Subject: DC power cabinet for our exchanges and base stations

Dear colleagues,

We need a floor-standing indoor power cabinet that turns three-phase mains (380/220 V, neutral and earth) into -48 V DC, feeds our telecom equipment and keeps two battery strings charged. We expect to buy 2,000 a year. Our budget is 4,000 euros each as first delivered, without batteries.

Sites start small. The first delivery must give 130 A, and the same cabinet must grow to 500 A, battery charging included, in both cases with one rectifier out of action. One technician must be able to add or change a rectifier on the live system, without tools and with no more than 100 N.

Each site has four feeds of up to 100 A and six of up to 15 A. When mains fails nothing may drop out; later the four large feeds may go first, and the batteries must be saved from deep discharge. A dead or missing controller must not drop a load.

The place is 700 mm wide and 700 mm deep, against a wall, under cable ladders at 2.3 m. Cables come from above, and routine service is from the front only. The floor takes M12 anchors. Without batteries the cabinet may weigh 180 kg.

The distribution sits behind a lockable door that opens at least 110 degrees and survives a 200 N push on its edge when fully open. We also want a closed space for spares and papers, 400 mm each way, opened without tools and shut off from anything live.

Rooms reach 40 °C; the exhaust may be at most 20 K warmer than the room. With the door open or a rectifier out, a finger must not reach mains (IP20). Every outer panel must be within 0.1 ohm of earth. Our wrist straps have 4 mm plugs and must connect with everything shut.

Regards,
Network Power Purchasing

**Design reasoning**

**What the site asks in amperes**

1. **50 A rectifiers, twelve bays.** 130 A needs three units, plus one that may fail: four, or 200 A installed. 500 A needs ten plus one, and three rows of four give twelve bays. With 100 A units the first delivery would need three, so 300 A would be bought for a 130 A load. With 250 A units it would need two, or 500 A. The budget settles it: small units, and eight bays left empty.

2. **Design currents.** All bays together give 12 x 50 = 600 A, so the main path is sized for that. The feeds add up to 4 x 100 + 6 x 15 = 490 A, which the batteries carry when mains fails.

**Fitting it into 700 x 700 mm**

3. **Four bays across, in a 600 mm shell.** The bay pitch is 133 mm, and the shell adds 68 mm to four of them. Five across would need 5 x 133 + 68 = 733 mm, which is too wide. Three across would fit, but the shell would be 467 mm wide, and the mains switchgear with its earth bar alone takes 470 mm.

4. **Distribution on top, rectifiers below, spares at the bottom.** Cables arrive through nine grommets in a roof cover, so fuses and breakers lie nearest to them, behind the door. The rectifiers stay outside the door: their fans draw room air at the front, and a swap needs no key. One door over everything would block both.

5. **Air goes straight through.** At 110 W a unit, a full shelf loses 1,320 W. For a 15 K rise in a room at 40 °C that takes 1,320 / (1.13 x 1,005 x 15) = 0.077 m3/s, or 23 m3/h a unit. The lower rear panel has 286 slots of 40 x 5 mm behind the shelf, about 0.056 m2, so air leaves at 1.4 m/s. The cabinet is 609 mm deep over its fittings, which leaves about 90 mm to the wall.

**A shell that is also the earth path**

6. **Welded 1.5 mm steel, no separate frame.** A bolted frame with loose side panels means more pieces and a bond at each. Here the walls, base, roof, divider and barrier are one welded body, which also carries battery fault current. Both walls have one section, so 4,000 a year justify roll-forming from coil.

7. **Carriers between the walls.** Galvanised 2 mm trays carry most of the busbar insulators and the battery gear; two uprights carry the front panels. I allow a 300 N hand pull on a fuse and 200 N on a spanner.

**Getting 600 A upstairs**

8. **Copper bars, 50 x 8 mm.** My limit is 2 A/mm2 at 500 A. The weakest bar section is at the 14 mm nut holes of the return bar: (50 - 14) x 8 = 288 mm2, so 1.74 A/mm2, and 2.1 if all 600 A passed there. A 40 x 8 bar would leave 208 mm2 and run at 2.4.

9. **A backplane for each row, joined by slack braids.** Each row adds up to 200 A to two upright bars. Braids keep bar movement out of the boards. The boards carry DC and data only; mains runs in 4 mm2 wire to shrouded contacts in each socket.

10. **Phases shared by a comb.** Neighbouring bays take L1, L2 and L3 in turn. The four units first fitted lie two, one and one; a full shelf lies four on each phase.

**Keeping loads alive**

11. **Batteries sit on the bus,** so mains failure makes no gap. The six small feeds leave the bus through 20 A breakers ahead of the load contactor. The four large ones pass the contactor and 125 A fuses, so they can be shed first. A second contactor disconnects the batteries.

12. **Latching contactors.** One held in by its coil opens when the controller or its supply dies. These move only on a pulse.

**Swapping a rectifier live**

13. The unit's face swings out as a handle and draws a spring barb from the bay wall. The bay is 131.5 mm clear for a 130.5 mm unit. Lances in the deck end its travel, and a fin stops a wrong or upturned one 169 mm short.

**Door, cover and fingers**

14. **Hidden pins at the right.** At 136 degrees the door's face meets the jamb only 26 mm from the pin axis. I size for 250 N at mid-height of the edge, 529 mm out: 250 x 529 / 26 = 5.1 kN on the jamb, and about 2.4 kN on each pin. On the 1.2 mm door skin alone that is 2,400 / (8 x 1.2) = 250 MPa, so 4 mm bars in the door and plates in the frame take it, at 75 MPa.

15. **Lower cover on two pegs and a push-to-open magnet catch.** As it opens without a tool, a welded steel barrier separates the spares from the live parts above. The strip over the cover has a spanner opening of about 30 x 50 mm at each end, more than 200 mm from bare live metal, which would let a long wire in. So a screwed plate closes each end as far as the wall, the hollow of the jamb included. Foam seals fill the 3 mm slit between strip and barrier and the 2 mm one between barrier and rear panel, and sealant the corner notches of both sheets, about 4 mm wide.

16. **Three guards with screws of their own** cover mains, battery and load bars. Fuses pull out with the guards on. The fuses' contacts and cable bolts, and the top 10 mm or so of the bars that feed them, stay exposed, at 53.5 V, and a hand put in past a guard's edge can touch more. A slipped spanner there can short a battery to the earthed steel and burn the hand. Insulating shrouds must cover these parts and the guards' open edges, and the temperatures of fuses, bars and contactors be tested with them on, as they hold warm air in. This protection is missed: the shrouds' shape is to be worked out, as fuses must still pull out and the site's cable lugs need room.

**How each family is made**

- Walls: punched in the coil, roll-formed, welded, powder coated. One section for the full length, holes clear of bends.
- Base, roof, divider, barrier, end plates, door, covers, guards: laser-cut, folded (the roof cover stays flat), powder coated, with threads and earth points masked.
- Rear panels, uprights, decks, shelf sides, mounting and battery panels: turret-punched and folded; lances and repeated holes suit it.
- Rails: laser-cut and folded from galvanised sheet. Hinge bars and plates: laser-cut, welded in and coated.
- Partitions: die-blanked, as nine a cabinet make 18,000 a year.
- Busbars: sawn and drilled flat bar; the two links and the comb are laser-cut. All are tin plated.
- Hinge pins: turned, zinc plated.
- Backplanes: four-layer boards with heavy copper and pressed-in pins. The signal board, which pulses the contactors, has a soldered socket.

**Bought**

Rectifiers, controller, breakers, arresters, DIN rails, phase comb, earth block, terminal block, fuses and bases, contactors, shunt, braids, insulators, sockets, door latch, magnet catch, grommets, foam seals, 4 mm wrist-strap socket, fasteners.

**Order of assembly**

1. Press nuts and studs into the single sheets.
2. Weld the shell, rivet the uprights, coat.
3. Turn the rails and battery panel in from the rear; rivet them.
4. Build the shelf outside, slide it in from the front, and fit the strip under it, then the end plates, seals and sealant.
5. Fit insulators, bars and braids.
6. Fit the load, battery and mains gear, then the wiring; test insulation and earth.
7. Fit guards, fuses, door, roof cover, rear panels and lower cover; test each outer panel's earth.
8. Slide in the controller and four rectifiers; test under load.

**Check against the brief**

Three changes asked for in this text, the fuse shrouds, the undervoltage relay and the steel plates for the barrier's holes, are still missing from the model that follows; all hold up its release.

- 2,000 a year: the processes are chosen for it.
- 4,000 euros: not costed; parts and labour, with four rectifiers, are to be priced before release. Small rectifiers, the frameless shell, one wall section and one upright for both sides serve it.
- 130 A and 500 A with one rectifier out: met, 150 A and 550 A. Bar and backplane temperatures at 40 °C are to be tested.
- Feeds: met by rating, 125 A and 20 A; derating at 40 °C is to be tested.
- No drop-out, shedding order, dead controller: met by the circuit with both strings in. One string alone would overload its 400 A fuse with 490 A, so with the other out a mains failure at full load can drop everything. The buyer is to be asked whether that may happen; if not, the fuses and their bases must be larger. Saving the batteries from deep discharge: missed, as the cut-off works only while the controller does. With it dead or out, nothing disconnects the batteries, and a separate undervoltage relay must pulse their contactor open; its threshold, how it recloses and a delay that outlasts the dip while a feed's fuse blows are to be worked out. The controller is also fed from the battery's side of that contactor, so its 10 W would draw 5 Ah a day after the cut-off: the relay must open this feed too. All to be proved under load.
- Swap without tools: met. 100 N: to be tested.
- Routine service from the front: met for rectifiers, fuses, breakers and cables. On the signal board behind the shelf, alarm and battery probe cables could be connected only from the rear, before the cabinet is placed. So both end on a terminal block behind the door, at the left of the load breakers, wired to that board beforehand.
- Place: met, 606 x 609 x 2,006 mm over rivets, screws and fittings. Top cables, M12 anchors: met.
- 180 kg: estimated at 140 kg with four rectifiers and 156 kg with twelve, to be weighed.
- Door: met, 136 degrees, with a lockable latch. 200 N: the pins' holes are sized for 250 N at mid-height, but the bending of the pins is still to be worked out; a push at a corner, which loads one pin more, and denting at the jamb are to be tested.
- Spares space: size met, 558 mm wide and about 550 mm high at the opening, and over 500 mm deep. Shut off from live parts: missed. The barrier, the end plates, the seals and the sealant leave gaps of at most 1 mm, but two 64 mm holes in the barrier have only rubber membranes, which a tool can pierce. As cables come from above, screwed steel plates must close them.
- Exhaust 20 K: designed for 15 K, to be tested.
- IP20 against mains and 0.1 ohm: to be tested.
- Wrist strap: met, on the strip under the door.

Trade-offs I accept:

- With the controller dead or out, nothing sheds the large feeds first: in a long mains failure all loads stay on until the relay cuts off the batteries, and then drop together.
- Empty bays have no covers and are open to dust. They also let warm air back to the fans: whether the exhaust then keeps within 20 K stays open, to be tested with four units, and if it doesn't, the bays need covers.
- Braid bolts and the nuts of the links and battery fuse bases are at the rear, so that rare repair means moving the cabinet.
- The door's corner passes the jamb by only 1.7 mm, and the carriers have 0.5 mm a side, so coat and weld scatter need control.

design.py (build123d, millimetres) builds the pieces and their assembly, and ends with product, the parts list, where each made piece names the folder of its shop programs. Its other words: bodies: what moves as one, the first standing still; joins: how the copies of a body hold; joints: a tree, each at 0 in the pose drawn; after: joints that move first; holds_by: the pair that keeps a setting, or hand, or load; flexible: thin and springy; stops: copies that meet at the end of a range; cables: drawn only; order: each copy with the way it comes from, and how far; show: about six seconds of the product at work; comes_out: pulls right out; yearly: how many are made in a year; spec: the ratings, loads, sizes and flows of such a product; tools: tool points with their payload. Part 1 of 3:

FILE: design.py
"""Indoor -48 V telecom DC power cabinet: twelve rectifier bays, four of them filled."""
from math import cos, radians, sin, tan

from build123d import *


# Shell: front face at y = 0
WIDTH, DEPTH, HEIGHT = 600, 600, 2000
T, SKIN, PLATE = 1.5, 1.2, 2                # shell; door, covers and decks; carriers
BORDER, RETURN, SILL, SILL_DEPTH = 21, 25, 50, 45
OUTSIDE = WIDTH / 2
INSIDE, JAMB, REAR = OUTSIDE - T, OUTSIDE - BORDER, DEPTH - SKIN
SIDES = (-1, 1)
FIT = 0.5                                   # at each side of what goes into the coated shell; its fixings draw it up
DIVIDER_Z, DIVIDER_FACE, DIVIDER_DEPTH = 890, 39, 290
STRIP_Z, STRIP_SCREW_Z, JAMB_SCREW_Y = 617, 627.5, 13
STRIP_SLIT, SPANNER_W, END_SCREW = 3, 30, (262, 609)  # end plates close the spanner's ways beside the strip
BARRIER_REAR, SEAL_H = REAR - T - FIT, 10   # foam seals fill the slits before and behind the barrier
BARRIER_Y, BARRIER_Z, BARRIER_GROMMETS = 63, 600, [(s * 200, 520) for s in SIDES]  # under the shelf
SPARE_HOLES = {5: [(12, 554), (12, 604), (12, 776), (12, 826)],
               4: [(222, 372), (222, 1029), (222, 1038), (398, 1157), (483, 1342), (483, 1642)]}
ANCHORS = [(s * 240, y) for s in SIDES for y in (90, 510)]  # M12 floor anchors
HATCH_Y, HATCH, HATCH_LAP = 250, (400, 340), 25  # cable entry under a screwed cover
HATCH_SCREWS = [(x, HATCH_Y + s * (HATCH[1] + HATCH_LAP) / 2) for x in (-200, 0, 200) for s in SIDES]
GROMMETS, GROMMET_D = [(x, y) for y in (135, 300, 375) for x in (-130, 0, 130)], 64  # over loads, battery fuses and return bar
REAR_H, REAR_SCREW_X, REAR_SCREWS = 948, 288, (-420, 0, 420)  # two vented rear panels
REAR_Z = [HEIGHT / 2 + s * (REAR_H / 2 + 1) for s in SIDES]
VENT_Y, VENT, VENT_PITCH, VENT_COUNT = 220, (40, 5), (46, 9), (11, 26)
WRIST = (-256, 869)
CLINCH = {3: 4.2, 5: 6.4, 6: 8.7, 8: 10.5, 10: 14}  # holes for self-clinching nuts
ROOF_STUD, DIVIDER_STUD, SHELF_STUD = (245, 300), (235, 255), (355, 835)  # earth studs

# Door and lower cover
LEAF_W, LEAF_DEPTH, GAP, WASHER_T = 551, 22, 2, 1.6
DOOR_FOOT, DOOR_HEAD = DIVIDER_Z + WASHER_T, HEIGHT - SILL - GAP
DOOR_H, DOOR_Z = DOOR_HEAD - DOOR_FOOT, (DOOR_HEAD + DOOR_FOOT) / 2
COVER_FOOT, COVER_HEAD = SILL + WASHER_T, STRIP_Z - GAP
COVER_H, COVER_Z = COVER_HEAD - COVER_FOOT, (COVER_HEAD + COVER_FOOT) / 2
HINGE_X, HINGE_Y, DOOR_SWING = LEAF_W / 2 - 22, 11, 136  # pin hinges; the door's corner passes the jamb by 1.7
PIN_D, PIN_L, PIN_HEAD_D, PIN_HEAD_H = 8, 18, 12, 2
GROOVE_D, GROOVE_AT, GROOVE_W, PIN_CHAMFER = 6, 14.5, 0.8, 0.5  # the clip leaves 1.8 for weld scatter and coat
HINGE_T, HINGE_EDGE, HINGE_END = 4, 8, 16   # bars in the door and plates in the frame bear the door at its stop
HINGE_BAR, HINGE_PLATE = (400, 18), (40, 28)
STIFFENER_X, DOOR_STUD_Y, FRAME_STUD = 150, -380, (200, 110)
TIE_AT, TIE_H = 35, 5                       # ties hold the door's earth strap near each stud
COVER_STUDS = ((100, 12), (160, 33))        # earth studs in the lower cover and the sill
BUFFER, BUFFER_H, BRACKET_W = (30, 15, 6), 20, 100
BRACKET_Y = LEAF_DEPTH + 4                  # the shut door squeezes its foam buffers by a third
PEG_X, PEG_Y, CATCH_Y, CATCH_SCREW_X = 200, 12, 43, 16  # the cover's pegs and catch
PEG_HOLE, STAY_X, STAY_Y = 8, -100, (15, 52)  # a cord stays the cover at 12 degrees
LATCH_X, LATCH_Z = -243, 1436               # the spindle
LATCH_DROP, LATCH_BODY, LATCH_DEEP, LATCH_SCREWS = 17.5, (22, 72), 18, (-20, -42)
LEVER_Z, LEVER_LIFT = 1, 50

# Shelf
BAY, ROW, DECK_END = 133, 54.5, 372
BAYS = [(k - 1.5) * BAY for k in range(4)]
PARTITIONS = [-BAY, 0, BAY]
DECKS = [649 + k * ROW for k in range(4)]   # three rectifier rows and the controller row
SHELF, RECESS, LIP, DECK_FLANGE, SIDE_DROP = 265.5, 24, 11, 12, 13
LIP_SCREW_X, LIP_SCREW_DROP = -7.5, 7
HEAD_SCREWS, HEAD_SCREW_Z = (-125, 4, 133), 856
EAR_Y, EAR_HEIGHTS = 17, (11, 22, 33)       # three screws at each end of a rectifier row
FIXING_H, FIXING_Y = 18.5, 350              # and a bolt at the rear
DECK_RIVETS, DECK_RIVET_DROP = (60, 200, 330), 7
FOOT_HOOKS, HEAD_HOOKS, HOOK_SLIDE = (100, 265), (170, 225), 5
BARB_Y, SEAT_Y, SEAT_L, SEAT_H = 55.3, 54.3, 23, 9  # a module's barb, and its seat in the bay's left wall
STOP_X, STOP_W, STOP_L = 41, 20, 8          # lanced module stops
KEY_Y, RECTIFIER_KEY, CONTROLLER_KEY = 130, 20, -20  # a lanced fin in each bay stops the wrong module, or one upside down

# Plug-in modules, to the maker's own outline
MODULE_W, MODULE_END, RECTIFIER_H, CONTROLLER_H = 130.5, 289, 41.5, 37.5
RECTIFIER_PLUG, CONTROLLER_PLUG, TAIL_L, TAIL_TAPER = 68, 76, 8, 3
FACE_Y, FACE_T, FACE_W, CASE_Y = -1, 4, 121, 6
PIVOT, HANDLE_SWING = (-60, 2), 18
FAN, BUTTON, FACE_SCREW = (-30, 20.5), (-54.5, 15), (49, 5.5)
RECTIFIER_LAMPS = [(-55.5, z) for z in (24, 29, 34)]
CONTROLLER_LAMPS = [(-29, z) for z in (13, 19, 25)]
DISPLAY, DISPLAY_SIZE, PORTS, PORTS_SIZE = (-6, 19), 26, (-46, 22), (17, 26)
KEYS = [(x, z) for x in (16, 27, 38) for z in (12, 23.5)]

# Backplanes
BOARD_Y, BOARD_DEPTH, BOARD_W, BOARD_T, SIGNAL_T = 298, 82, 520, 3.2, 2
BOARD_H = 8 - SKIN                          # on 8 mm standoffs
BOARD_TOP, SIGNAL_TOP = BOARD_H + BOARD_T, BOARD_H + SIGNAL_T
BOARD_TOPS = [z + top for z, top in zip(DECKS, [BOARD_TOP] * 3 + [SIGNAL_TOP])]
BOARD_HOLES = [(x + 46, 310) for x in BAYS] + [(s * x, 360) for s in SIDES for x in (100, 140, 240)]
SIGNAL_X = (-BOARD_W / 2, -10)              # the signal board's ends
SIGNAL_HOLES = [(x, y) for x, y in BOARD_HOLES if x < SIGNAL_X[1]]
SOCKET_Y, SOCKET_H, CAN_AT = 309, 14, (-252, 312)
TERMINAL, TERMINAL_X, TERMINAL_FACE = 18, 120, BOARD_Y + BOARD_DEPTH + 2
TERMINAL_Y = TERMINAL_FACE - 10
MAINS_CONTACTS = (-11, 0, 11)               # L, N and earth are crimped on wires behind each socket: no board carries mains
PIN_HOLE, PRESS_PIN = 1.8, 1.85             # compliant pins, drawn round
SIGNAL_PIN_HOLE, SOLDER_PIN = 1, 0.7        # pins are listed about each part's middle
RECTIFIER_PINS = {**{net: [(s * x, y) for x in (30, 34) for y in (-3, 1, 5)] for net, s in (("0V", 1), ("-48V", -1))},
                  "CANH": [(-24, -3)], "CANL": [(-19, -3)]}
BAY_PINS = sum(RECTIFIER_PINS.values(), [])
CONTROLLER_PINS = [(5 * k, y) for y in (-2, 4) for k in range(-6, 7)]
TERMINAL_PINS = [(x, y) for x in (-6, -2, 2, 6) for y in (-7, -3, 1, 5)]
SIGNAL_TERMINALS = {"can": (-250, 2), "supply": (-235, 3), "alarm": (-217, 3), "probe": (-202, 2), "arrester": (-189, 2),
                    "load coil": (-176, 2), "battery coil": (-163, 2), "outlets": (-125, 12), "shunt": (-86, 2)}  # middle and poles
SIGNAL_TERMINAL_Y, SIGNAL_PITCH = 373, 5.08

# Busbars, 50 x 8 for 600 A, and their carriers
BAR_W, BAR_T, BAR_R, BAR_BOLTS = 50, 8, 10, 25
RISER_X, RISER_Y, RISER_FOOT, FOOT_Z, INSULATOR_L = 40, 386, 610, 625, 50
BRAID_W, BRAID_T = 25, 5                    # slack links leave the boards free of the risers
RAILS, RAIL_Y, RAIL_RIVET_Y = (1020, 1310, 1605), RISER_Y + BAR_T + INSULATOR_L, 515
RETURN_Z, RETURN_INSULATOR_X = 1850, 235    # the return bar is reached over the load panel
RETURN_LUGS = {8: [*range(-200, 0, 22), 85], 10: [120, 160, 200]}  # ten loads and the arrester; two batteries and the earth bond
TOP_RAIL_Y = RISER_Y + INSULATOR_L
TOP_RIVETS = [(452, RETURN_Z + dz) for dz in (-30, 0, 30)]
UPRIGHT_Y, UPRIGHT_Z, UPRIGHT_L, UPRIGHT_RIVET_Y = 208, 1425, 1040, 222
UPRIGHT_RIVETS = (1105, 1300, 1505, 1715, 1865, 1905)
PANEL_Y, PANEL_W, PANEL_SCREW_X, PANEL_PITCH = UPRIGHT_Y - PLATE, 550, 265, 50
CARRIER_W = 2 * (INSIDE - FIT)              # rails and battery panel

# Switchgear
LUG_H, CONTACTOR_SPAN, CONTACTOR_FEET, SHUNT_SPAN, SHUNT_T = 35, 110, 84, 100, 12
NH00 = dict(span=100, width=34, bolt=8, jaw=(27, 38), blade=(78, 15), body=(30, 50, 42), fixings=(0, 25), hole=7.5)  # IEC 60269-2
NH2 = dict(span=200, width=60, bolt=10, jaw=(42, 70), blade=(150, 26), body=(56, 68, 56), fixings=(30, 25), hole=10.5)
BATTERY_Y, BATTERY_Z, BATTERY_FUSES, BATTERY_STUD = 340, 1158, (80, 180), (245, 1090)
BATTERY_RIVETS = [(354, z) for z in (1047, 1212, 1256)]
BATTERY_BAR_Z = BATTERY_Z - NH2["span"] / 2
SHUNT_Z = BATTERY_BAR_Z + CONTACTOR_SPAN    # its lower hole
BATTERY_RUN, LOAD_RUN, LINK_RISE = 1335, 1450, 60
LOAD_Z, LOAD_H, LOAD_BAR_Z, LOAD_FUSES, LOAD_LUG_RISE = 1645, 290, 1645, (50, 100, 150, 200), 15
LOAD_FUSE_Z = LOAD_BAR_Z + LOAD_LUG_RISE + NH00["span"] / 2
POLE, WIRE_IN, TIERS = 18, 33, (13, 25, 37)  # EN 60715 rail devices, and the heights of their wire entries
WIRE_H = TIERS[1]
DC_DIN, DC_DIN_L, DC_DIN_SCREWS, COMB_LUG = (-145, 1735), 200, (-80, 80), 44
*DC_POLES, DC_ARRESTER_X = [DC_DIN[0] + (k - 3.5) * POLE for k in range(8)]  # six breakers for loads, and one for the arrester
COMB_X = DC_POLES[3]
SITE_X, SITE_POLE = DC_POLES[0] - 23, 9     # terminal block for the site's alarm and battery probe cables
AC_Z, AC_H, MAINS_ENTRY = 975, 140, 12      # the mains breaker's terminals take 50 mm2
AC_DIN, AC_DIN_L, AC_DIN_SCREWS = (-36, AC_Z), 410, (-180, 0, 180)
MAINS_X, ARRESTER_X, BREAKERS_X, EARTH_BLOCK_X, EARTH_POLE = -202, -130, 14, 146, 10
BAY_BREAKERS = [BREAKERS_X + (k - 5.5) * POLE for k in range(12)]  # a comb gives neighbouring bays L1, L2 and L3 in turn
EARTH_X, EARTH_L, EARTH_FIXINGS, EARTH_LUGS, EARTH_BOLT = 220, 130, (-57, 57), (-43, -27, -11, 5, 21), 41

# Panels and guards each have screws of their own in the uprights
AC_SCREWS, LOAD_SCREWS = (925, 1025), (1525, 1775)
AC_GUARD_SCREWS, LOAD_GUARD_SCREWS, BATTERY_GUARD_SCREWS = (975,), (1575, 1625), (1075, 1475)
GUARD_DEPTH, LOAD_GUARD_FOOT, BATTERY_GUARD_FOOT, FUSE_ROOM = 95, 1500, 1050, 11  # a fuse passes a guard by FUSE_ROOM

BOTTOM = (Align.CENTER, Align.CENTER, Align.MIN)
TOP = (Align.CENTER, Align.CENTER, Align.MAX)
CUT = Mode.SUBTRACT


def front(x, y, z):
    """A place whose z axis points out of the cabinet's front, and whose y axis points up."""
    return Location((x, y, z), (90, 0, 0))


def rear(x, y, z):
    return Location((x, y, z), (-90, 0, 0))


def sideways(way, x, y, z):
    return Location((x, y, z), (0, 90 * way, 0))


def flipped(x, y, z):
    return Location((x, y, z), (0, 180, 0))


def plane_at(axis, span):
    """The sketch plane for a feature that runs along an axis, over a span of it."""
    return {"X": Plane.YZ.offset(min(span)), "Y": Plane.XZ.offset(-max(span)), "Z": Plane.XY.offset(min(span))}[axis]


def block(x, y, z, mode=Mode.ADD):
    with Locations((min(x), min(y), min(z))):
        Box(max(x) - min(x), max(y) - min(y), max(z) - min(z), align=Align.MIN, mode=mode)


def rounds(axis, points, d, span, mode=CUT):
    """Round holes, or bosses, along an axis."""
    with BuildSketch(plane_at(axis, span)) as circles:
        with Locations(*points):
            Circle(d / 2)
    extrude(circles.sketch, amount=max(span) - min(span), mode=mode)


def bent(axis, corners, t, span, r=None):
    """Sheet of thickness t that lies left of the line through the corners, bent at an inside radius of r or t."""
    line = [Vector(*corner) for corner in corners]
    ways = [(b - a).normalized() for a, b in zip(line, line[1:])]
    lefts = [Vector(-way.Y, way.X) for way in ways]
    back = [p + (a + b) * t / (1 + a.dot(b)) for p, a, b in zip(line, lefts[:1] + lefts, lefts + lefts[-1:])]
    with BuildSketch(plane_at(axis, span)) as section:
        Polygon(*line, *back[::-1], align=None)
        for k in range(1, len(ways)):
            outer, inner = (line[k], back[k]) if ways[k - 1].cross(ways[k]).Z > 0 else (back[k], line[k])
            fillet(section.vertices().sort_by_distance(outer)[0], (r or t) + t)
            fillet(section.vertices().sort_by_distance(inner)[0], r or t)
    extrude(section.sketch, amount=max(span) - min(span))


def channel(width, leg):
    return [(width / 2, -leg), (width / 2, 0), (-width / 2, 0), (-width / 2, -leg)]


def tray(w, h, t, lips, ends, end_h=None):
    """A face at z = 0 with all four edges folded back."""
    end_h = end_h or h - 5 * t
    bent("X", channel(h, lips), t, (2.5 * t - w / 2, w / 2 - 2.5 * t))
    bent("Y", channel(w, ends), t, (-end_h / 2, end_h / 2))


def panel(w, h, t, ear):
    """A face at z = 0 with stiffening lips at top and bottom, and a flat ear at each side."""
    bent("X", channel(h, 15), t, (ear - w / 2, w / 2 - ear))
    block((-w / 2, w / 2), (2.5 * t - h / 2, h / 2 - 2.5 * t), (-t, 0))


def pair(x, y, dx=0, dy=0):
    return [(x + s * dx / 2, y + s * dy / 2) for s in SIDES]


def poles(x, count, pitch):
    return [x + (k - (count - 1) / 2) * pitch for k in range(count)]


# ---------------------------------------------------------------- shell

FIXINGS = [deck + FIXING_H for deck in DECKS[:3]]
WALL_STANDOFFS = [FIXINGS[0] + k * ROW for k in range(-2, 4)]
EAR_SCREWS = [deck + h for deck in DECKS[:3] for h in EAR_HEIGHTS]
REAR_SCREW_Z = [z + dz for z in REAR_Z for dz in REAR_SCREWS]
RAIL_RIVETS = [*[(RAIL_RIVET_Y, z) for z in RAILS], *TOP_RIVETS, *BATTERY_RIVETS]


def make_left_wall():
    with BuildPart() as wall:
        bent("Z", [(BORDER, REAR), (0, REAR), (0, 0), (BORDER, 0), (BORDER, RETURN)], T, (0, HEIGHT))
        for z in (0, HEIGHT - T):  # room for the corners of base and roof
            block((BORDER - T, BORDER), (2.5 * T, RETURN), (z, z + T), CUT)
        rounds("X", RAIL_RIVETS, 5.2, (0, T))
        rounds("X", [(UPRIGHT_RIVET_Y, z) for z in UPRIGHT_RIVETS], 4.2, (0, T))
        rounds("X", [(FIXING_Y, z) for z in WALL_STANDOFFS], 7.1, (0, T))
        for d, places in SPARE_HOLES.items():
            rounds("X", places, d, (0, T))
        rounds("X", [(JAMB_SCREW_Y, STRIP_SCREW_Z)], CLINCH[5], (BORDER - T, BORDER))
        rounds("X", [(EAR_Y, z) for z in EAR_SCREWS], CLINCH[3], (BORDER - T, BORDER))
        rounds("Y", [(OUTSIDE - REAR_SCREW_X, z) for z in REAR_SCREW_Z], CLINCH[5], (REAR - T, REAR))
    return wall.part


def make_right_wall():
    return mirror(make_left_wall(), Plane.YZ)


def end_pan():
    """Base or roof, flanges up: the front one turns back as the sill."""
    bent("X", [(SILL_DEPTH, SILL), (0, SILL), (0, 0), (REAR, 0), (REAR, SILL)], T, (-JAMB, JAMB))
    bent("Y", [(-INSIDE, 30), (-INSIDE, 0), (INSIDE, 0), (INSIDE, 30)], T, (SILL_DEPTH + 5, REAR - 20))
    block((2.5 * T - INSIDE, INSIDE - 2.5 * T), (2.5 * T, REAR - 2.5 * T), (0, T))


def make_base():
    with BuildPart() as base:
        end_pan()
        rounds("Z", ANCHORS, 14, (0, T))
        rounds("Z", [*pair(0, PEG_Y, 2 * PEG_X), COVER_STUDS[1]], 6, (SILL - T, SILL))
    return base.part


def make_roof():
    with BuildPart() as roof:
        end_pan()
        with BuildSketch():
            with Locations((0, HATCH_Y)):
                RectangleRounded(*HATCH, 10)
        extrude(amount=T, mode=CUT)
        rounds("Z", HATCH_SCREWS, CLINCH[5], (0, T))
        rounds("Z", [(-ROOF_STUD[0], ROOF_STUD[1])], 8, (0, T))
        rounds("Z", [(-HINGE_X, HINGE_Y)], PIN_D + 0.4, (SILL - T, SILL))
    return roof.part


def make_roof_cover():
    with BuildPart() as cover:
        with BuildSketch():
            RectangleRounded(HATCH[0] + 2 * HATCH_LAP, HATCH[1] + 2 * HATCH_LAP, 5)
        extrude(amount=T)
        for d, places in ((GROMMET_D, GROMMETS), (6, HATCH_SCREWS)):
            rounds("Z", [(x, y - HATCH_Y) for x, y in places], d, (0, T))
    return cover.part


def make_divider():
    """The strip under the door, and the roof of the shelf."""
    with BuildPart() as divider:
        bent("X", [(DIVIDER_DEPTH, -15), (DIVIDER_DEPTH, 0), (0, 0), (0, -DIVIDER_FACE)], T, (-JAMB, JAMB))
        bent("Y", channel(2 * INSIDE, 20), T, (RETURN + 5, DIVIDER_DEPTH - 5))
        rounds("Z", [(HINGE_X, HINGE_Y)], PIN_D + 0.4, (-T, 0))
        rounds("Z", [FRAME_STUD], 6, (-T, 0))
        rounds("Z", [DIVIDER_STUD], 8, (-T, 0))
        rounds("Y", [(x, HEAD_SCREW_Z - DIVIDER_Z) for x in HEAD_SCREWS], 3.4, (0, T))
        rounds("Y", [(WRIST[0], WRIST[1] - DIVIDER_Z)], 8.4, (0, T))
    return divider.part


def make_barrier():
    """Shuts the space behind the lower cover off from all that is live."""
    edge, lip = INSIDE - 2.5 * T, BARRIER_Y + T
    with BuildPart() as barrier:
        bent("X", [(BARRIER_REAR, -15), (BARRIER_REAR, 0), (lip, 0), (lip, STRIP_Z - BARRIER_Z)], T, (-edge, edge))
        bent("Y", channel(2 * INSIDE, 20), T, (BARRIER_Y + 6, REAR - 6))
        rounds("Y", pair(0, END_SCREW[1] - BARRIER_Z, 2 * END_SCREW[0]), CLINCH[5], (BARRIER_Y, lip))
        rounds("Z", BARRIER_GROMMETS, GROMMET_D, (-T, 0))
    return barrier.part


def make_riser_bracket():
    with BuildPart() as bracket:
        bent("X", [(0, FOOT_Z - BARRIER_Z + 18), (0, 0), (30, 0)], PLATE, (-RISER_X - 25, RISER_X + 25))
        rounds("Y", pair(0, FOOT_Z - BARRIER_Z, 2 * RISER_X), 9, (0, PLATE))
    return bracket.part

def make_lower_strip():
    half, ends, screw_z = JAMB - FIT, DECKS[0] - SIDE_DROP - 1 - STRIP_Z, DECKS[0] - LIP_SCREW_DROP - STRIP_Z
    with BuildPart() as strip:
        bent("X", [(0, ends), (0, 0), (BARRIER_Y - STRIP_SLIT, 0)], T, (2.5 * T - half, half - 2.5 * T))
        for s in SIDES:  # a spanner's way to the strip's screws in the jambs
            block((s * (half - SPANNER_W), s * half), (10, BARRIER_Y), (0, T), CUT)
        bent("Z", [(-half, RECESS), (-half, 0), (half, 0), (half, RECESS)], T, (2.5 * T, ends))
        block((-SHELF + 3, SHELF - 3), (0, T), (ends, screw_z + 4.5))  # upstand behind the lowest deck's lip
        rounds("Y", [(x + LIP_SCREW_X, screw_z) for x in PARTITIONS], CLINCH[3], (0, T))
        rounds("X", [(JAMB_SCREW_Y, STRIP_SCREW_Z - STRIP_Z)], 5.5, (-half, half))
        rounds("Z", pair(0, CATCH_Y, 2 * CATCH_SCREW_X), CLINCH[3], (0, T))
        rounds("Z", [(STAY_X, STAY_Y[1])], 4, (0, T))
    return strip.part


def make_right_end_plate():
    """Fills the spanner's way level with the strip, as far as the wall; a slot takes the jamb's return."""
    start, end, slot = JAMB - SPANNER_W, INSIDE - FIT, RETURN + FIT
    with BuildPart() as plate:
        bent("X", [(BARRIER_Y, -15), (BARRIER_Y, T), (slot, T)], T, (start, end))
        block((start, JAMB - FIT), (10 + FIT, slot + 1), (0, T))
        block((JAMB + T + FIT, end), (T + 1, slot + 1), (0, T))
        rounds("Y", [(END_SCREW[0], END_SCREW[1] - STRIP_Z)], 6, (BARRIER_Y - T, BARRIER_Y))
    return plate.part


def make_left_end_plate():
    return mirror(make_right_end_plate(), Plane.YZ)


def make_seal(length, t):
    """Foam, drawn as squeezed in its slit."""
    with BuildPart() as seal:
        Box(length, t, SEAL_H, align=(Align.CENTER, Align.MIN, Align.MAX))
    return seal.part


def make_rear_panel():
    with BuildPart() as cover:
        panel(WIDTH - 6, REAR_H, SKIN, BORDER)
        with BuildSketch():
            with Locations((0, VENT_Y)), GridLocations(*VENT_PITCH, *VENT_COUNT):
                SlotOverall(*VENT)
        extrude(amount=-SKIN, mode=CUT)
        rounds("Z", [(s * REAR_SCREW_X, y) for s in SIDES for y in REAR_SCREWS], 6, (-SKIN, 0))
    return cover.part


def make_cross_rail():
    """Its ends are narrow, so that it can be turned level between the walls."""
    with BuildPart() as rail:
        tray(CARRIER_W, 50, PLATE, 18, RAIL_RIVET_Y - RAIL_Y + 15, 26)
        rounds("X", [(0, RAIL_Y - RAIL_RIVET_Y)], 5.2, (-INSIDE, INSIDE))
        rounds("Z", pair(0, 0, 2 * RISER_X), 9, (-PLATE, 0))
    return rail.part

def make_top_rail():
    with BuildPart() as rail:
        tray(CARRIER_W, 100, PLATE, 18, 28)
        rounds("X", [(z - RETURN_Z, TOP_RAIL_Y - y) for y, z in TOP_RIVETS], 5.2, (-INSIDE, INSIDE))
        rounds("Z", pair(0, 0, 2 * RETURN_INSULATOR_X), 9, (-PLATE, 0))
    return rail.part


def make_upright():
    """One piece for both sides: its holes are symmetric about its middle."""
    with BuildPart() as upright:
        bent("Z", [(0, 28), (0, 0), (45, 0)], PLATE, (-UPRIGHT_L / 2, UPRIGHT_L / 2))
        rivets = [(UPRIGHT_RIVET_Y - UPRIGHT_Y, s * (z - UPRIGHT_Z)) for z in UPRIGHT_RIVETS for s in SIDES]
        rounds("X", rivets, 4.2, (0, PLATE))
        rounds("Y", [(INSIDE - PANEL_SCREW_X, k * PANEL_PITCH) for k in range(-10, 11)], CLINCH[5], (0, PLATE))  # the spare ones take cable ties
    return upright.part


# ---------------------------------------------------------------- door and cover

def make_door():
    with BuildPart() as door:
        tray(LEAF_W, DOOR_H, SKIN, LEAF_DEPTH, LEAF_DEPTH)
        rounds("Y", [(HINGE_X, -HINGE_Y)], PIN_D + 0.4, (-DOOR_H / 2, DOOR_H / 2))
        with Locations((LATCH_X, LATCH_Z - LATCH_DROP - DOOR_Z)):
            Box(LATCH_BODY[0] + 0.4, LATCH_BODY[1] + 0.4, SKIN, align=TOP, mode=CUT)
    return door.part


def make_door_stiffener():
    deep = SKIN - LEAF_DEPTH
    with BuildPart() as hat:
        bent("Y", [(-35, -SKIN), (-20, -SKIN), (-20, deep), (20, deep), (20, -SKIN), (35, -SKIN)], SKIN, (8 - DOOR_H / 2, DOOR_H / 2 - 8))
        rounds("Z", [(0, DOOR_STUD_Y)], 6, (deep, deep + SKIN))
    return hat.part


def make_stop_bracket():
    with BuildPart() as bracket:
        bent("X", [(0, BUFFER_H + 10), (0, 0), (SILL_DEPTH - BRACKET_Y, 0)], PLATE, (-BRACKET_W / 2, BRACKET_W / 2))
    return bracket.part


def make_buffer():
    with BuildPart() as buffer:
        Box(*BUFFER, align=TOP)
    return buffer.part


def hinge_strip(length, width):
    with BuildPart() as strip:
        block((HINGE_END - length, HINGE_END), (-HINGE_EDGE, width - HINGE_EDGE), (0, HINGE_T))
        fillet(strip.edges().filter_by(Axis.Z), 2)
        rounds("Z", [(0, 0)], PIN_D + 0.4, (0, HINGE_T))
    return strip.part


def make_hinge_bar():
    return hinge_strip(*HINGE_BAR)


def make_hinge_plate():
    return hinge_strip(*HINGE_PLATE)


def make_lower_cover():
    with BuildPart() as cover:
        tray(LEAF_W, COVER_H, SKIN, LEAF_DEPTH, LEAF_DEPTH)
        with BuildSketch(Plane.XZ):  # one peg locates it, the other has a slot
            with Locations((-PEG_X, -PEG_Y)):
                Circle(PEG_HOLE / 2)
            with Locations((PEG_X, -PEG_Y)):
                SlotOverall(2 * PEG_HOLE, PEG_HOLE)
        extrude(amount=COVER_H / 2, mode=CUT)
        rounds("Y", [(STAY_X, -STAY_Y[0])], 4, (0, COVER_H / 2))
        rounds("Y", [(COVER_STUDS[0][0], -COVER_STUDS[0][1])], 6, (-COVER_H / 2, 0))
    return cover.part


def make_peg():
    with BuildPart() as peg:
        Cylinder(3, 6, align=BOTTOM)
        with Locations((0, 0, 6)):
            Cone(3, 0.5, 6, align=BOTTOM)
    return peg.part


def make_hinge_pin():
    with BuildPart() as pin:
        Cylinder(PIN_HEAD_D / 2, PIN_HEAD_H, align=BOTTOM)
        Cylinder(PIN_D / 2, PIN_L, align=TOP)
        ends = pin.edges().filter_by(GeomType.CIRCLE).sort_by(Axis.Z)
        chamfer([ends[0], ends[-1]], PIN_CHAMFER)
        with BuildSketch(Plane.XY.offset(-GROOVE_AT)):
            Circle(PIN_D / 2)
            Circle(GROOVE_D / 2, mode=CUT)
        extrude(amount=-GROOVE_W, mode=CUT)
    return pin.part


def make_latch_housing():
    """Bought swing-lever latch; its three parts lie about the spindle's axis, z = 0 on the door's face."""
    with BuildPart() as housing:
        with BuildSketch():
            with Locations((0, -LATCH_DROP)):
                RectangleRounded(26, 83, 1.5)
        extrude(amount=3)
        with Locations((0, -LATCH_DROP)):
            Box(*LATCH_BODY, LATCH_DEEP, align=TOP)
        with BuildSketch(Plane.XY.offset(-1)):
            with Locations((0, -10)):
                RectangleRounded(20, 41, 3)
        extrude(amount=4, mode=CUT)
        with BuildSketch(Plane.XY.offset(2.5)):  # the release button's seam
            with Locations((0, -44)):
                Rectangle(20, 22)
                Rectangle(18.5, 20.5, mode=CUT)
        extrude(amount=0.5, mode=CUT)
        rounds("Z", [(0, 0)], 18.2, (-6, 0))
        rounds("Z", [(0, 0)], 12.2, (-LATCH_DEEP, 0))
        rounds("Z", [(0, y) for y in LATCH_SCREWS], 4, (-LATCH_DEEP, 10 - LATCH_DEEP))
    return housing.part


def make_latch_spindle():
    with BuildPart() as spindle:
        rounds("Z", [(0, 0)], 18, (-6, -1), Mode.ADD)
        rounds("Z", [(0, 0)], 12, (-RETURN, -6), Mode.ADD)
        block((-4, 4), (-4, 4), (-RETURN - 2.8, -RETURN))
        block((-2, 2), (-2, 2), (-1, 3))
        rounds("X", [(0, LEVER_Z)], 2, (-6, 6), Mode.ADD)
        rounds("Z", [(0, 0)], 5, (-RETURN - 3, 9 - RETURN))
    return spindle.part


def make_latch_lever():
    with BuildPart() as lever:
        block((-6, 6), (-29.5, 0), (-1, 3))
        rounds("X", [(0, LEVER_Z)], 4, (-6, 6), Mode.ADD)
        block((-2.1, 2.1), (-3.2, 3), (-1, 3), CUT)
        rounds("X", [(0, LEVER_Z)], 2.1, (-6, 6))
        rounds("Z", [(0, -21)], 5, (0, 3))  # keyhole
    return lever.part


def make_latch_clamp():
    with BuildPart() as clamp:
        bent("Y", [(-13.5, -SKIN), (-13.5, -LATCH_DEEP - 2), (13.5, -LATCH_DEEP - 2), (13.5, -SKIN)], T, (-50, -12))
        rounds("Z", [(0, y) for y in LATCH_SCREWS], 4.5, (-LATCH_DEEP - 2, 0))
    return clamp.part


def make_latch_cam():
    with BuildPart() as cam:
        with BuildSketch():
            with Locations((-18, 0)):
                RectangleRounded(56, 20, 4)
            Rectangle(8.1, 8.1, mode=CUT)
        extrude(amount=-3)
        with BuildSketch(Plane.YZ.offset(-46)):  # lead-in ramps
            for s in SIDES:
                Polygon(*[(s * 4, 0), (s * 10, -1.5), (s * 10, 0)][::s], align=None)
        extrude(amount=14, mode=CUT)
    return cam.part


def make_catch():
    with BuildPart() as catch:
        block((-22, 22), (-15, 15), (-2, 0))
        block((-10, 10), (-15, 15), (-16, 0))
        rounds("Y", [(0, -10)], 10, (SKIN - CATCH_Y, 0), Mode.ADD)
        rounds("Z", pair(0, 0, 2 * CATCH_SCREW_X), 3.4, (-2, 0))
    return catch.part


def make_wrist_socket():
    with BuildPart() as socket:
        Cylinder(16, 5, align=BOTTOM)
        fillet(socket.edges().sort_by(Axis.Z)[-1], 2)
        with Locations((0, 0, 2)):
            Cone(5, 11, 3, align=BOTTOM, mode=CUT)
        Cylinder(4, 16, align=TOP)
        rounds("Z", [(0, 0)], 4, (-14, 5))  # 4 mm banana socket
    return socket.part


# ---------------------------------------------------------------- shelf

def stops(bays):
    """The middles of the lances that end a module's travel."""
    return [(x + s * STOP_X, MODULE_END + (SKIN + STOP_L) / 2) for x in bays for s in SIDES]


def keys(bays, key_x):
    """The middles of the same lances, turned lengthwise as keys."""
    return [(x + key_x - STOP_L / 2, KEY_Y) for x in bays]


def make_deck(bays=BAYS, key_x=RECTIFIER_KEY, standoffs=BOARD_HOLES):
    edge, tab = SHELF - 2.5 * SKIN, (-SKIN, STOP_L - SKIN / 2)
    with BuildPart() as deck:
        bent("X", [(DECK_END, -DECK_FLANGE), (DECK_END, 0), (-SKIN, 0), (-SKIN, -LIP)], SKIN, (-edge, edge))
        bent("Y", channel(2 * SHELF, DECK_FLANGE), SKIN, (RECESS + 5, DECK_END - 5))
        with BuildSketch():
            with Locations(*[(x, y + 6.8) for x in PARTITIONS for y in FOOT_HOOKS + HEAD_HOOKS]):
                Rectangle(T + 0.4, 14)
            with Locations(*stops(bays)):
                Rectangle(STOP_W, STOP_L)
            with Locations(*keys(bays, key_x)):
                Rectangle(STOP_L, STOP_W)
        extrude(amount=-SKIN, mode=CUT)
        for x, y in stops(bays):
            block((x - STOP_W / 2, x + STOP_W / 2), (MODULE_END, MODULE_END + SKIN), tab)
        for x in bays:
            block((x + key_x - SKIN / 2, x + key_x + SKIN / 2), (KEY_Y - STOP_W / 2, KEY_Y + STOP_W / 2), tab)
        rounds("Z", standoffs, 4.2, (-SKIN, 0))
        rounds("Y", [(x + LIP_SCREW_X, -LIP_SCREW_DROP) for x in PARTITIONS], 3.4, (-SKIN, 0))
        rounds("X", [(y, -DECK_RIVET_DROP) for y in DECK_RIVETS], 3.2, (-SHELF, SHELF))
    return deck.part


def make_top_deck():
    return make_deck(BAYS[:1], CONTROLLER_KEY, SIGNAL_HOLES)


def hook(y, z, way):
    """A hook that passes a deck's slot and slides forward to lock."""
    block((-T / 2, T / 2), (y, y + 8), (z, z + way * (T + 3)))
    block((-T / 2, T / 2), (y - HOOK_SLIDE, y), (z + way * T, z + way * (T + 3)))


def notch(y, z, way):
    """Room for the hook of the next row's partition."""
    block((-T, T), (y - 12, y + 15), (z, z + way * (T + 3)), CUT)


def make_partition():
    height = ROW - SKIN
    with BuildPart() as partition:
        block((-T / 2, T / 2), (RECESS, MODULE_END), (0, height))
        bent("Z", [(LIP_SCREW_X - 5, 0), (T / 2, 0), (T / 2, RECESS)], T, (ROW - LIP - 1, height - SKIN))
        block((-T, T), (SEAT_Y, SEAT_Y + SEAT_L), (0, SEAT_H), CUT)
        for y in FOOT_HOOKS:
            hook(y, 0, -1)
            notch(y, height, -1)
        for y in HEAD_HOOKS:
            hook(y, height, 1)
            notch(y, 0, 1)
        rounds("Y", [(LIP_SCREW_X, ROW - LIP_SCREW_DROP)], CLINCH[3], (0, T))
    return partition.part


def make_blank_plate():
    """Closes the controller row; its wing guides the controller."""
    screw_z = HEAD_SCREW_Z - DECKS[3]
    with BuildPart() as blank:
        bent("Z", [(-T / 2, MODULE_END), (-T / 2, T), (SHELF + BAY - 0.5, T)], T, (0, screw_z + 6))
        for y in FOOT_HOOKS:
            hook(y, 0, -1)
        for y in HEAD_HOOKS:
            notch(y, 0, 1)
        rounds("Y", [(x + BAY, screw_z) for x in HEAD_SCREWS], CLINCH[3], (T, 2 * T))
    return blank.part


def shelf_side():
    rows, step = [z - DECKS[0] for z in DECKS], JAMB - FIT - T - SHELF
    with BuildPart() as side:
        bent("Z", [(0, DECK_END), (0, RECESS), (step, RECESS), (step, 2)], T, (-SIDE_DROP, rows[3] + CONTROLLER_H))
        rounds("X", [(EAR_Y, z - DECKS[0]) for z in EAR_SCREWS], 3.6, (step, step + T))
        rounds("X", [(FIXING_Y, z - DECKS[0]) for z in FIXINGS], 5.5, (0, T))
        rounds("X", [(y, z - DECK_RIVET_DROP) for y in DECK_RIVETS for z in rows], 3.2, (0, T))
    return side.part


def make_right_shelf_side():
    with BuildPart() as side:
        add(shelf_side())
        rounds("X", [(SHELF_STUD[0], SHELF_STUD[1] - DECKS[0])], 6, (0, T))
    return side.part


def make_left_shelf_side():
    with BuildPart() as side:
        add(mirror(shelf_side(), Plane.YZ, mode=Mode.PRIVATE))
        for z in DECKS:
            block((-T, 0), (SEAT_Y, SEAT_Y + SEAT_L), (z - DECKS[0] + 1, z - DECKS[0] + SEAT_H), CUT)
    return side.part


def board_holes(d, places, pins=((0, 0),)):
    rounds("Z", [(x + u, y + v - BOARD_Y) for x, y in places for u, v in pins], d, (0, BOARD_T))


def make_backplane():
    with BuildPart() as board:
        block((-BOARD_W / 2, BOARD_W / 2), (0, BOARD_DEPTH), (0, BOARD_T))
        board_holes(3.2, BOARD_HOLES)
        board_holes(PIN_HOLE, [(x, SOCKET_Y) for x in BAYS], BAY_PINS)
        board_holes(PIN_HOLE, pair(0, TERMINAL_Y, 2 * TERMINAL_X), TERMINAL_PINS)
    return board.part


def make_signal_board():
    with BuildPart() as board:
        block(SIGNAL_X, (0, BOARD_DEPTH), (0, SIGNAL_T))
        board_holes(3.2, SIGNAL_HOLES)
        board_holes(SIGNAL_PIN_HOLE, [(BAYS[0], SOCKET_Y)], CONTROLLER_PINS)
    return board.part


def make_socket(plug, pins, pin_d, pin_l, wires=()):
    """Card-edge socket with a funnel, for the maker's own module plug; crimped contacts go in from behind."""
    mouth, half = MODULE_END + 2 - SOCKET_Y, plug / 2 + 0.2
    with BuildPart() as socket:
        block((-plug / 2 - 4, plug / 2 + 4), (mouth, 10), (0, SOCKET_H))
        with BuildSketch(Plane.XZ.offset(-mouth)):
            with Locations((0, SOCKET_H / 2)):
                Rectangle(2 * half + 6, 8.2)
        extrude(amount=-3, taper=45, mode=CUT)
        block((-half, half), (mouth, 0), (SOCKET_H / 2 - 1.1, SOCKET_H / 2 + 1.1), CUT)
        rounds("Z", pins, pin_d, (-pin_l, 0), Mode.ADD)
        for x in wires:
            rounds("Y", [(x, SOCKET_H / 2)], 5, (3, 10))
    return socket.part


def make_power_terminal():
    with BuildPart() as terminal:
        block((-TERMINAL / 2, TERMINAL / 2), (-TERMINAL, 0), (0, TERMINAL))
        rounds("Y", [(0, TERMINAL / 2)], 8, (-TERMINAL, 0))
        rounds("Z", [(x, y + TERMINAL_Y - TERMINAL_FACE) for x, y in TERMINAL_PINS], PRESS_PIN, (-BOARD_T, 0), Mode.ADD)
    return terminal.part


def make_braid():
    """From a riser's rear face, in a slack bow, to a board's terminal."""
    span, step = TERMINAL_X - RISER_X, TERMINAL_FACE - RISER_Y - BAR_T
    with BuildPart() as braid:
        bent("Z", [(-12, 0), (18, 0), (29, 18), (44, 18), (span - 18, step), (span + 12, step)], BRAID_T, (-BRAID_W / 2, BRAID_W / 2))
        rounds("Y", pair(span / 2, 0, span), 9, (step, BRAID_T))
    return braid.part


# ---------------------------------------------------------------- bought modules; their insides are left out

def module_case(height, board_top, plug, key_x):
    """Sealed case with a finger recess at the right, a tapered tail with a card-edge plug, and slots for the latch spring."""
    half, plug_z = MODULE_W / 2, board_top + SOCKET_H / 2
    block((-half, half), (CASE_Y, MODULE_END), (0, height))
    tail = faces().sort_by(Axis.Y)[-1]
    chamfer(tail.edges().sort_by(Axis.Z)[1:], TAIL_TAPER, TAIL_L, reference=tail)
    block((key_x - 2.5, key_x + 2.5), (KEY_Y - STOP_W, MODULE_END), (0, STOP_L + 0.5), CUT)  # keyway
    block((half - 1.5, half), (SEAT_Y - 4, MODULE_END), (0, SEAT_H), CUT)  # clears the neighbour's barb
    block((FACE_W - half, half), (CASE_Y, RECESS), (0, height), CUT)
    block((1 - half, FACE_W - half - 1), (CASE_Y + 1, RECESS + 1), (1, height - 1), CUT)
    block((1 - half, half - 2.5), (RECESS + 1, SEAT_Y + SEAT_L), (1, height - 1), CUT)
    block((1 - half, half - 1), (SEAT_Y + SEAT_L, MODULE_END - TAIL_L), (10, height - 1), CUT)  # air way over the electronics
    block((FACE_W - half - 20, FACE_W - half - 14), (FACE_Y + FACE_T, CASE_Y), (height - 8, height - 2))  # the handle's catch
    swing = radians(HANDLE_SWING)
    slot_end = PIVOT[0] + 2 / cos(swing) + (CASE_Y + 1 - PIVOT[1]) * tan(swing)
    block((1 - half, slot_end), (CASE_Y, CASE_Y + 1), (2.5, 8.5), CUT)
    block((-half, 1 - half), (BARB_Y - 2, BARB_Y + 14), (2.5, 8.5), CUT)
    for z in (0, height - 2):  # hinge lugs
        block((PIVOT[0] - 2.5, PIVOT[0] + 2.5), (FACE_Y, CASE_Y), (z, z + 2))
    rounds("Z", [PIVOT], 2, (0, height), Mode.ADD)
    block((-plug / 2, plug / 2), (MODULE_END, MODULE_END + 16), (plug_z - 1, plug_z + 1))


def module_handle(height):
    """The face swings out as a handle, and draws the latch spring's barb out of its seat."""
    half, x = MODULE_W / 2, PIVOT[0]
    block((-half, FACE_W - half), (FACE_Y, FACE_Y + FACE_T), (0.5, height))
    rounds("Z", [PIVOT], 6, (0.5, height), Mode.ADD)
    for z in (0, height - 2.2):
        block((-half, x + 5), (FACE_Y, CASE_Y), (z, z + 2.2), CUT)
    rounds("Z", [PIVOT], 2.1, (0, height))
    rounds("Y", [FACE_SCREW], 6, (FACE_Y, FACE_Y + 2))

def make_latch_spring():
    """Its ramp clicks past the bay's wall as the module goes home."""
    leg, barb, catch = PIVOT[0] + 1.5, -MODULE_W / 2 - 2.4, BARB_Y
    with BuildPart() as spring:
        bent("Z", [(-MODULE_W / 2 + 3, catch + 12), (barb, catch + 3), (barb, catch), (leg, catch), (leg, PIVOT[1])], 0.5, (3, 8))
        rounds("Z", [PIVOT], 6, (3, 8))
    return spring.part


def make_rectifier():
    with BuildPart() as case:
        module_case(RECTIFIER_H, BOARD_TOP, RECTIFIER_PLUG, RECTIFIER_KEY)
        rounds("Y", [FAN], 36, (CASE_Y, CASE_Y + 1))
        with BuildSketch(Plane.XZ.offset(-MODULE_END)):
            with Locations((0, 29.5)), GridLocations(7, 0, 17, 1):
                Rectangle(5, 16)
        extrude(amount=TAIL_L, mode=CUT)
    return case.part


def make_rectifier_handle():
    with BuildPart() as handle:
        module_handle(RECTIFIER_H)
        for inner, outer, turn in ((14, 18, 0), (6.5, 11, 45)):  # fan grille
            with BuildSketch(Plane.XZ.offset(-FACE_Y)):
                with Locations(FAN):
                    Circle(outer)
                    Circle(inner, mode=CUT)
                    for angle in (turn, turn + 90):
                        Rectangle(40, 2.5, rotation=angle, mode=CUT)
            extrude(amount=-FACE_T, mode=CUT)
        rounds("Y", [FAN, BUTTON], 6, (FACE_Y, FACE_Y + FACE_T))
        rounds("Y", RECTIFIER_LAMPS, 2.5, (FACE_Y, FACE_Y + FACE_T))
    return handle.part


def make_fan():
    with BuildPart() as fan:
        Cylinder(19, 28, align=TOP)
        Cylinder(18, 28, align=TOP, mode=CUT)
        Cylinder(8, 28, align=TOP)
        with Locations((0, 0, -6)), PolarLocations(12.7, 7):
            Box(10.6, 12, 1, rotation=(40, 0, 0))
    return fan.part


def face_pegs(points, d):
    """Lamps, keys or a button: pegs through the face, on one carrier behind it."""
    xs, zs = zip(*points)
    with BuildPart() as pegs:
        rounds("Y", points, d, (FACE_Y, FACE_Y + FACE_T), Mode.ADD)
        block((min(xs) - d / 2, max(xs) + d / 2 + 1), (FACE_Y + FACE_T, FACE_Y + FACE_T + 1), (min(zs) - d / 2 - 1, max(zs) + d / 2 + 1))
        rounds("Z", [PIVOT], 6, (0, RECTIFIER_H))
    return pegs.part


def make_face_screw():
    with BuildPart() as head:
        Cylinder(3, 1.5, align=BOTTOM)
        with Locations((0, 0, 1.5)):
            for angle in (0, 90):
                Box(3.5, 0.8, 1, rotation=(0, 0, angle), align=TOP, mode=CUT)
    return head.part


def make_controller():
    with BuildPart() as case:
        module_case(CONTROLLER_H, SIGNAL_TOP, CONTROLLER_PLUG, CONTROLLER_KEY)
        with Locations(front(PORTS[0] + 2, CASE_Y, PORTS[1])):
            Box(PORTS_SIZE[0] + 6, PORTS_SIZE[1] + 1, 1, align=TOP, mode=CUT)
    return case.part


def make_controller_handle():
    with BuildPart() as handle:
        module_handle(CONTROLLER_H)
        for (x, z), size in ((DISPLAY, (DISPLAY_SIZE, DISPLAY_SIZE)), (PORTS, PORTS_SIZE)):
            with Locations(front(x, FACE_Y, z)):
                Box(*size, FACE_T, align=TOP, mode=CUT)
        rounds("Y", KEYS, 6, (FACE_Y, FACE_Y + FACE_T))
        rounds("Y", CONTROLLER_LAMPS, 2.5, (FACE_Y, FACE_Y + FACE_T))
    return handle.part

def make_display():
    with BuildPart() as display:
        Box(DISPLAY_SIZE, DISPLAY_SIZE, FACE_T, align=TOP)
    return display.part


def make_ports():
    with BuildPart() as ports:
        Box(*PORTS_SIZE, 17, align=TOP)
        block((-6.25, 6.25), (5.5, 10.6), (-10, 0), CUT)      # USB A
        block((-5.5, 5.5), (8.2, 10), (-10, -1))
        block((-5.95, 5.95), (-11, -4.2), (-9, 0), CUT)       # RJ45, IEC 60603-7
        block((-3.15, 3.15), (-11, -2.6), (-11.5, 0), CUT)
        block((-2.03, 2.03), (-2.6, -1.1), (-2.4, 0), CUT)
        block((-3.15, 3.15), (-2.6, -1.1), (-11.5, -2.4), CUT)
    return ports.part


# ---------------------------------------------------------------- distribution

TERMINAL_Z = [z + TERMINAL / 2 for z in BOARD_TOPS[:3]]
LINK_BOLTS = [run + LINK_RISE + k * BAR_BOLTS for run in (BATTERY_RUN, LOAD_RUN) for k in (0, 1)]
LAP_BOLTS = pair(RISER_X, RETURN_Z, BAR_BOLTS)
BATTERY_LUG_Y, LOAD_LUG_Y = BATTERY_Y - LUG_H, PANEL_Y - LUG_H
CONTACTORS = [(-RISER_X, BATTERY_Y, BATTERY_BAR_Z + CONTACTOR_SPAN / 2), (-RISER_X, PANEL_Y, LOAD_BAR_Z - CONTACTOR_SPAN / 2)]
CONTACTOR_SCREWS = [pair(x, z, CONTACTOR_FEET) for x, y, z in CONTACTORS]
BATTERY_BASE_SCREWS = [p for x in BATTERY_FUSES for p in pair(x, BATTERY_Z, *NH2["fixings"])]
LOAD_BASE_SCREWS = [p for x in LOAD_FUSES for p in pair(x, LOAD_FUSE_Z, *NH00["fixings"])]
DIN_SCREWS = [[(x + dx, z) for dx in screws] for (x, z), screws in ((DC_DIN, DC_DIN_SCREWS), (AC_DIN, AC_DIN_SCREWS))]
LOAD_NUTS = CONTACTOR_SCREWS[1] + DIN_SCREWS[0]
MAINS_NUTS = DIN_SCREWS[1] + [(EARTH_X, AC_Z + y) for y in EARTH_FIXINGS]


def flat_bar(x, y, holes, origin=(0, 0)):
    """A straight copper bar; holes are listed by diameter. All is given in the front view, from the origin."""
    with BuildPart() as bar:
        block([v - origin[0] for v in x], [v - origin[1] for v in y], (0, BAR_T))
        for d, points in holes.items():
            rounds("Z", [(u - origin[0], v - origin[1]) for u, v in points], d, (0, BAR_T))
    return bar.part


def make_positive_riser():
    holes = {9: [(RISER_X, z) for z in (FOOT_Z, *RAILS)] + LAP_BOLTS, CLINCH[8]: [(RISER_X, z) for z in TERMINAL_Z]}
    return flat_bar((RISER_X - BAR_W / 2, RISER_X + BAR_W / 2), (RISER_FOOT, RETURN_Z + BAR_W / 2), holes, (RISER_X, RISER_FOOT))


def make_negative_riser():
    holes = {9: [(0, z) for z in (FOOT_Z, *RAILS, *LINK_BOLTS)], CLINCH[8]: [(0, z) for z in TERMINAL_Z]}
    return flat_bar((-BAR_W / 2, BAR_W / 2), (RISER_FOOT, RAILS[-1] + 20), holes, (0, RISER_FOOT))


def make_return_bar():
    holes = {9: pair(0, 0, 2 * RETURN_INSULATOR_X) + pair(RISER_X, 0, BAR_BOLTS), **{CLINCH[d]: [(x, 0) for x in xs] for d, xs in RETURN_LUGS.items()}}
    return flat_bar((-RETURN_INSULATOR_X - 15, RETURN_INSULATOR_X + 15), (-BAR_W / 2, BAR_W / 2), holes)


def make_battery_bar():
    holes = [(x, 0) for x in (-RISER_X, *BATTERY_FUSES)]
    return flat_bar((-RISER_X - 25, BATTERY_FUSES[-1] + 25), (-BAR_W / 2, BAR_W / 2), {11: holes})


def make_load_bar():
    holes = {11: [(-RISER_X, 0)], 9: [(x, LOAD_LUG_RISE) for x in LOAD_FUSES]}
    return flat_bar((-RISER_X - 25, LOAD_FUSES[-1] + 20), (-BAR_W / 2, BAR_W / 2), holes)


def make_earth_bar():
    holes = {5.5: [(0, y) for y in EARTH_FIXINGS], 6: [(0, y) for y in EARTH_LUGS], 8: [(0, EARTH_BOLT)]}
    return flat_bar((-12.5, 12.5), (-EARTH_L / 2, EARTH_L / 2), holes)


def link(corners, lug_y, lug_z):
    """A bent bar from the negative riser's face (y = 0) forward to a lug."""
    with BuildPart() as bar:
        bent("X", [*corners, (0, 0), (0, LINK_RISE + BAR_BOLTS + 15)], BAR_T, (-BAR_W / 2, BAR_W / 2), BAR_R)
        rounds("Y", [(0, LINK_RISE), (0, LINK_RISE + BAR_BOLTS)], 9, (-BAR_T, 0))
        rounds("Y", [(0, lug_z)], 11, (lug_y - BAR_T, lug_y))
    return bar.part


def make_battery_link():
    y, z = BATTERY_LUG_Y - SHUNT_T - RISER_Y, SHUNT_Z + SHUNT_SPAN - BATTERY_RUN
    return link([(y, z - 17), (y, 0)], y, z)


def make_load_link():
    y, z = LOAD_LUG_Y - RISER_Y, LOAD_BAR_Z - CONTACTOR_SPAN - LOAD_RUN
    return link([(y - BAR_T, z + 17), (y - BAR_T, 0)], y, z)


def make_comb_bar():
    """Feeds the DC breakers; y = 0 at the tips of its pins."""
    with BuildPart() as comb:
        with BuildSketch() as outline:
            with Locations((0, -22)):
                Rectangle(len(DC_POLES) * POLE, 20)
            with Locations((0, -6)), GridLocations(POLE, 0, len(DC_POLES), 1):
                Rectangle(6, 12)
            with Locations((0, -COMB_LUG)):
                Rectangle(20, 24)
            fillet(outline.vertices(), 1)
            with Locations((0, -COMB_LUG)):
                Circle(3.3, mode=CUT)
        extrude(amount=PLATE)
    return comb.part


def make_battery_panel():
    with BuildPart() as carrier:
        tray(CARRIER_W, 250, PLATE, 18, 26)
        rounds("X", [(z - BATTERY_Z, BATTERY_Y - y) for y, z in BATTERY_RIVETS], 5.2, (-INSIDE, INSIDE))
        for d, places in ((CLINCH[5], CONTACTOR_SCREWS[0]), (9, BATTERY_BASE_SCREWS), (8, [BATTERY_STUD])):
            rounds("Z", [(x, z - BATTERY_Z) for x, z in places], d, (-PLATE, 0))
    return carrier.part


def mounting_panel(z0, height, screws, nuts):
    panel(PANEL_W, height, PLATE, 25)
    rounds("Z", [(s * PANEL_SCREW_X, z - z0) for s in SIDES for z in screws], 6, (-PLATE, 0))
    rounds("Z", [(x, z - z0) for x, z in nuts], CLINCH[5], (-PLATE, 0))


def make_load_panel():
    with BuildPart() as carrier:
        mounting_panel(LOAD_Z, LOAD_H, LOAD_SCREWS + LOAD_GUARD_SCREWS, LOAD_NUTS)
        rounds("Z", [(x, z - LOAD_Z) for x, z in LOAD_BASE_SCREWS], CLINCH[6], (-PLATE, 0))
    return carrier.part


def make_mains_panel():
    with BuildPart() as carrier:
        mounting_panel(AC_Z, AC_H, AC_SCREWS + AC_GUARD_SCREWS, MAINS_NUTS)
        rounds("Z", [(EARTH_X, y) for y in (*EARTH_LUGS, EARTH_BOLT)], 10, (-PLATE, 0))
    return carrier.part
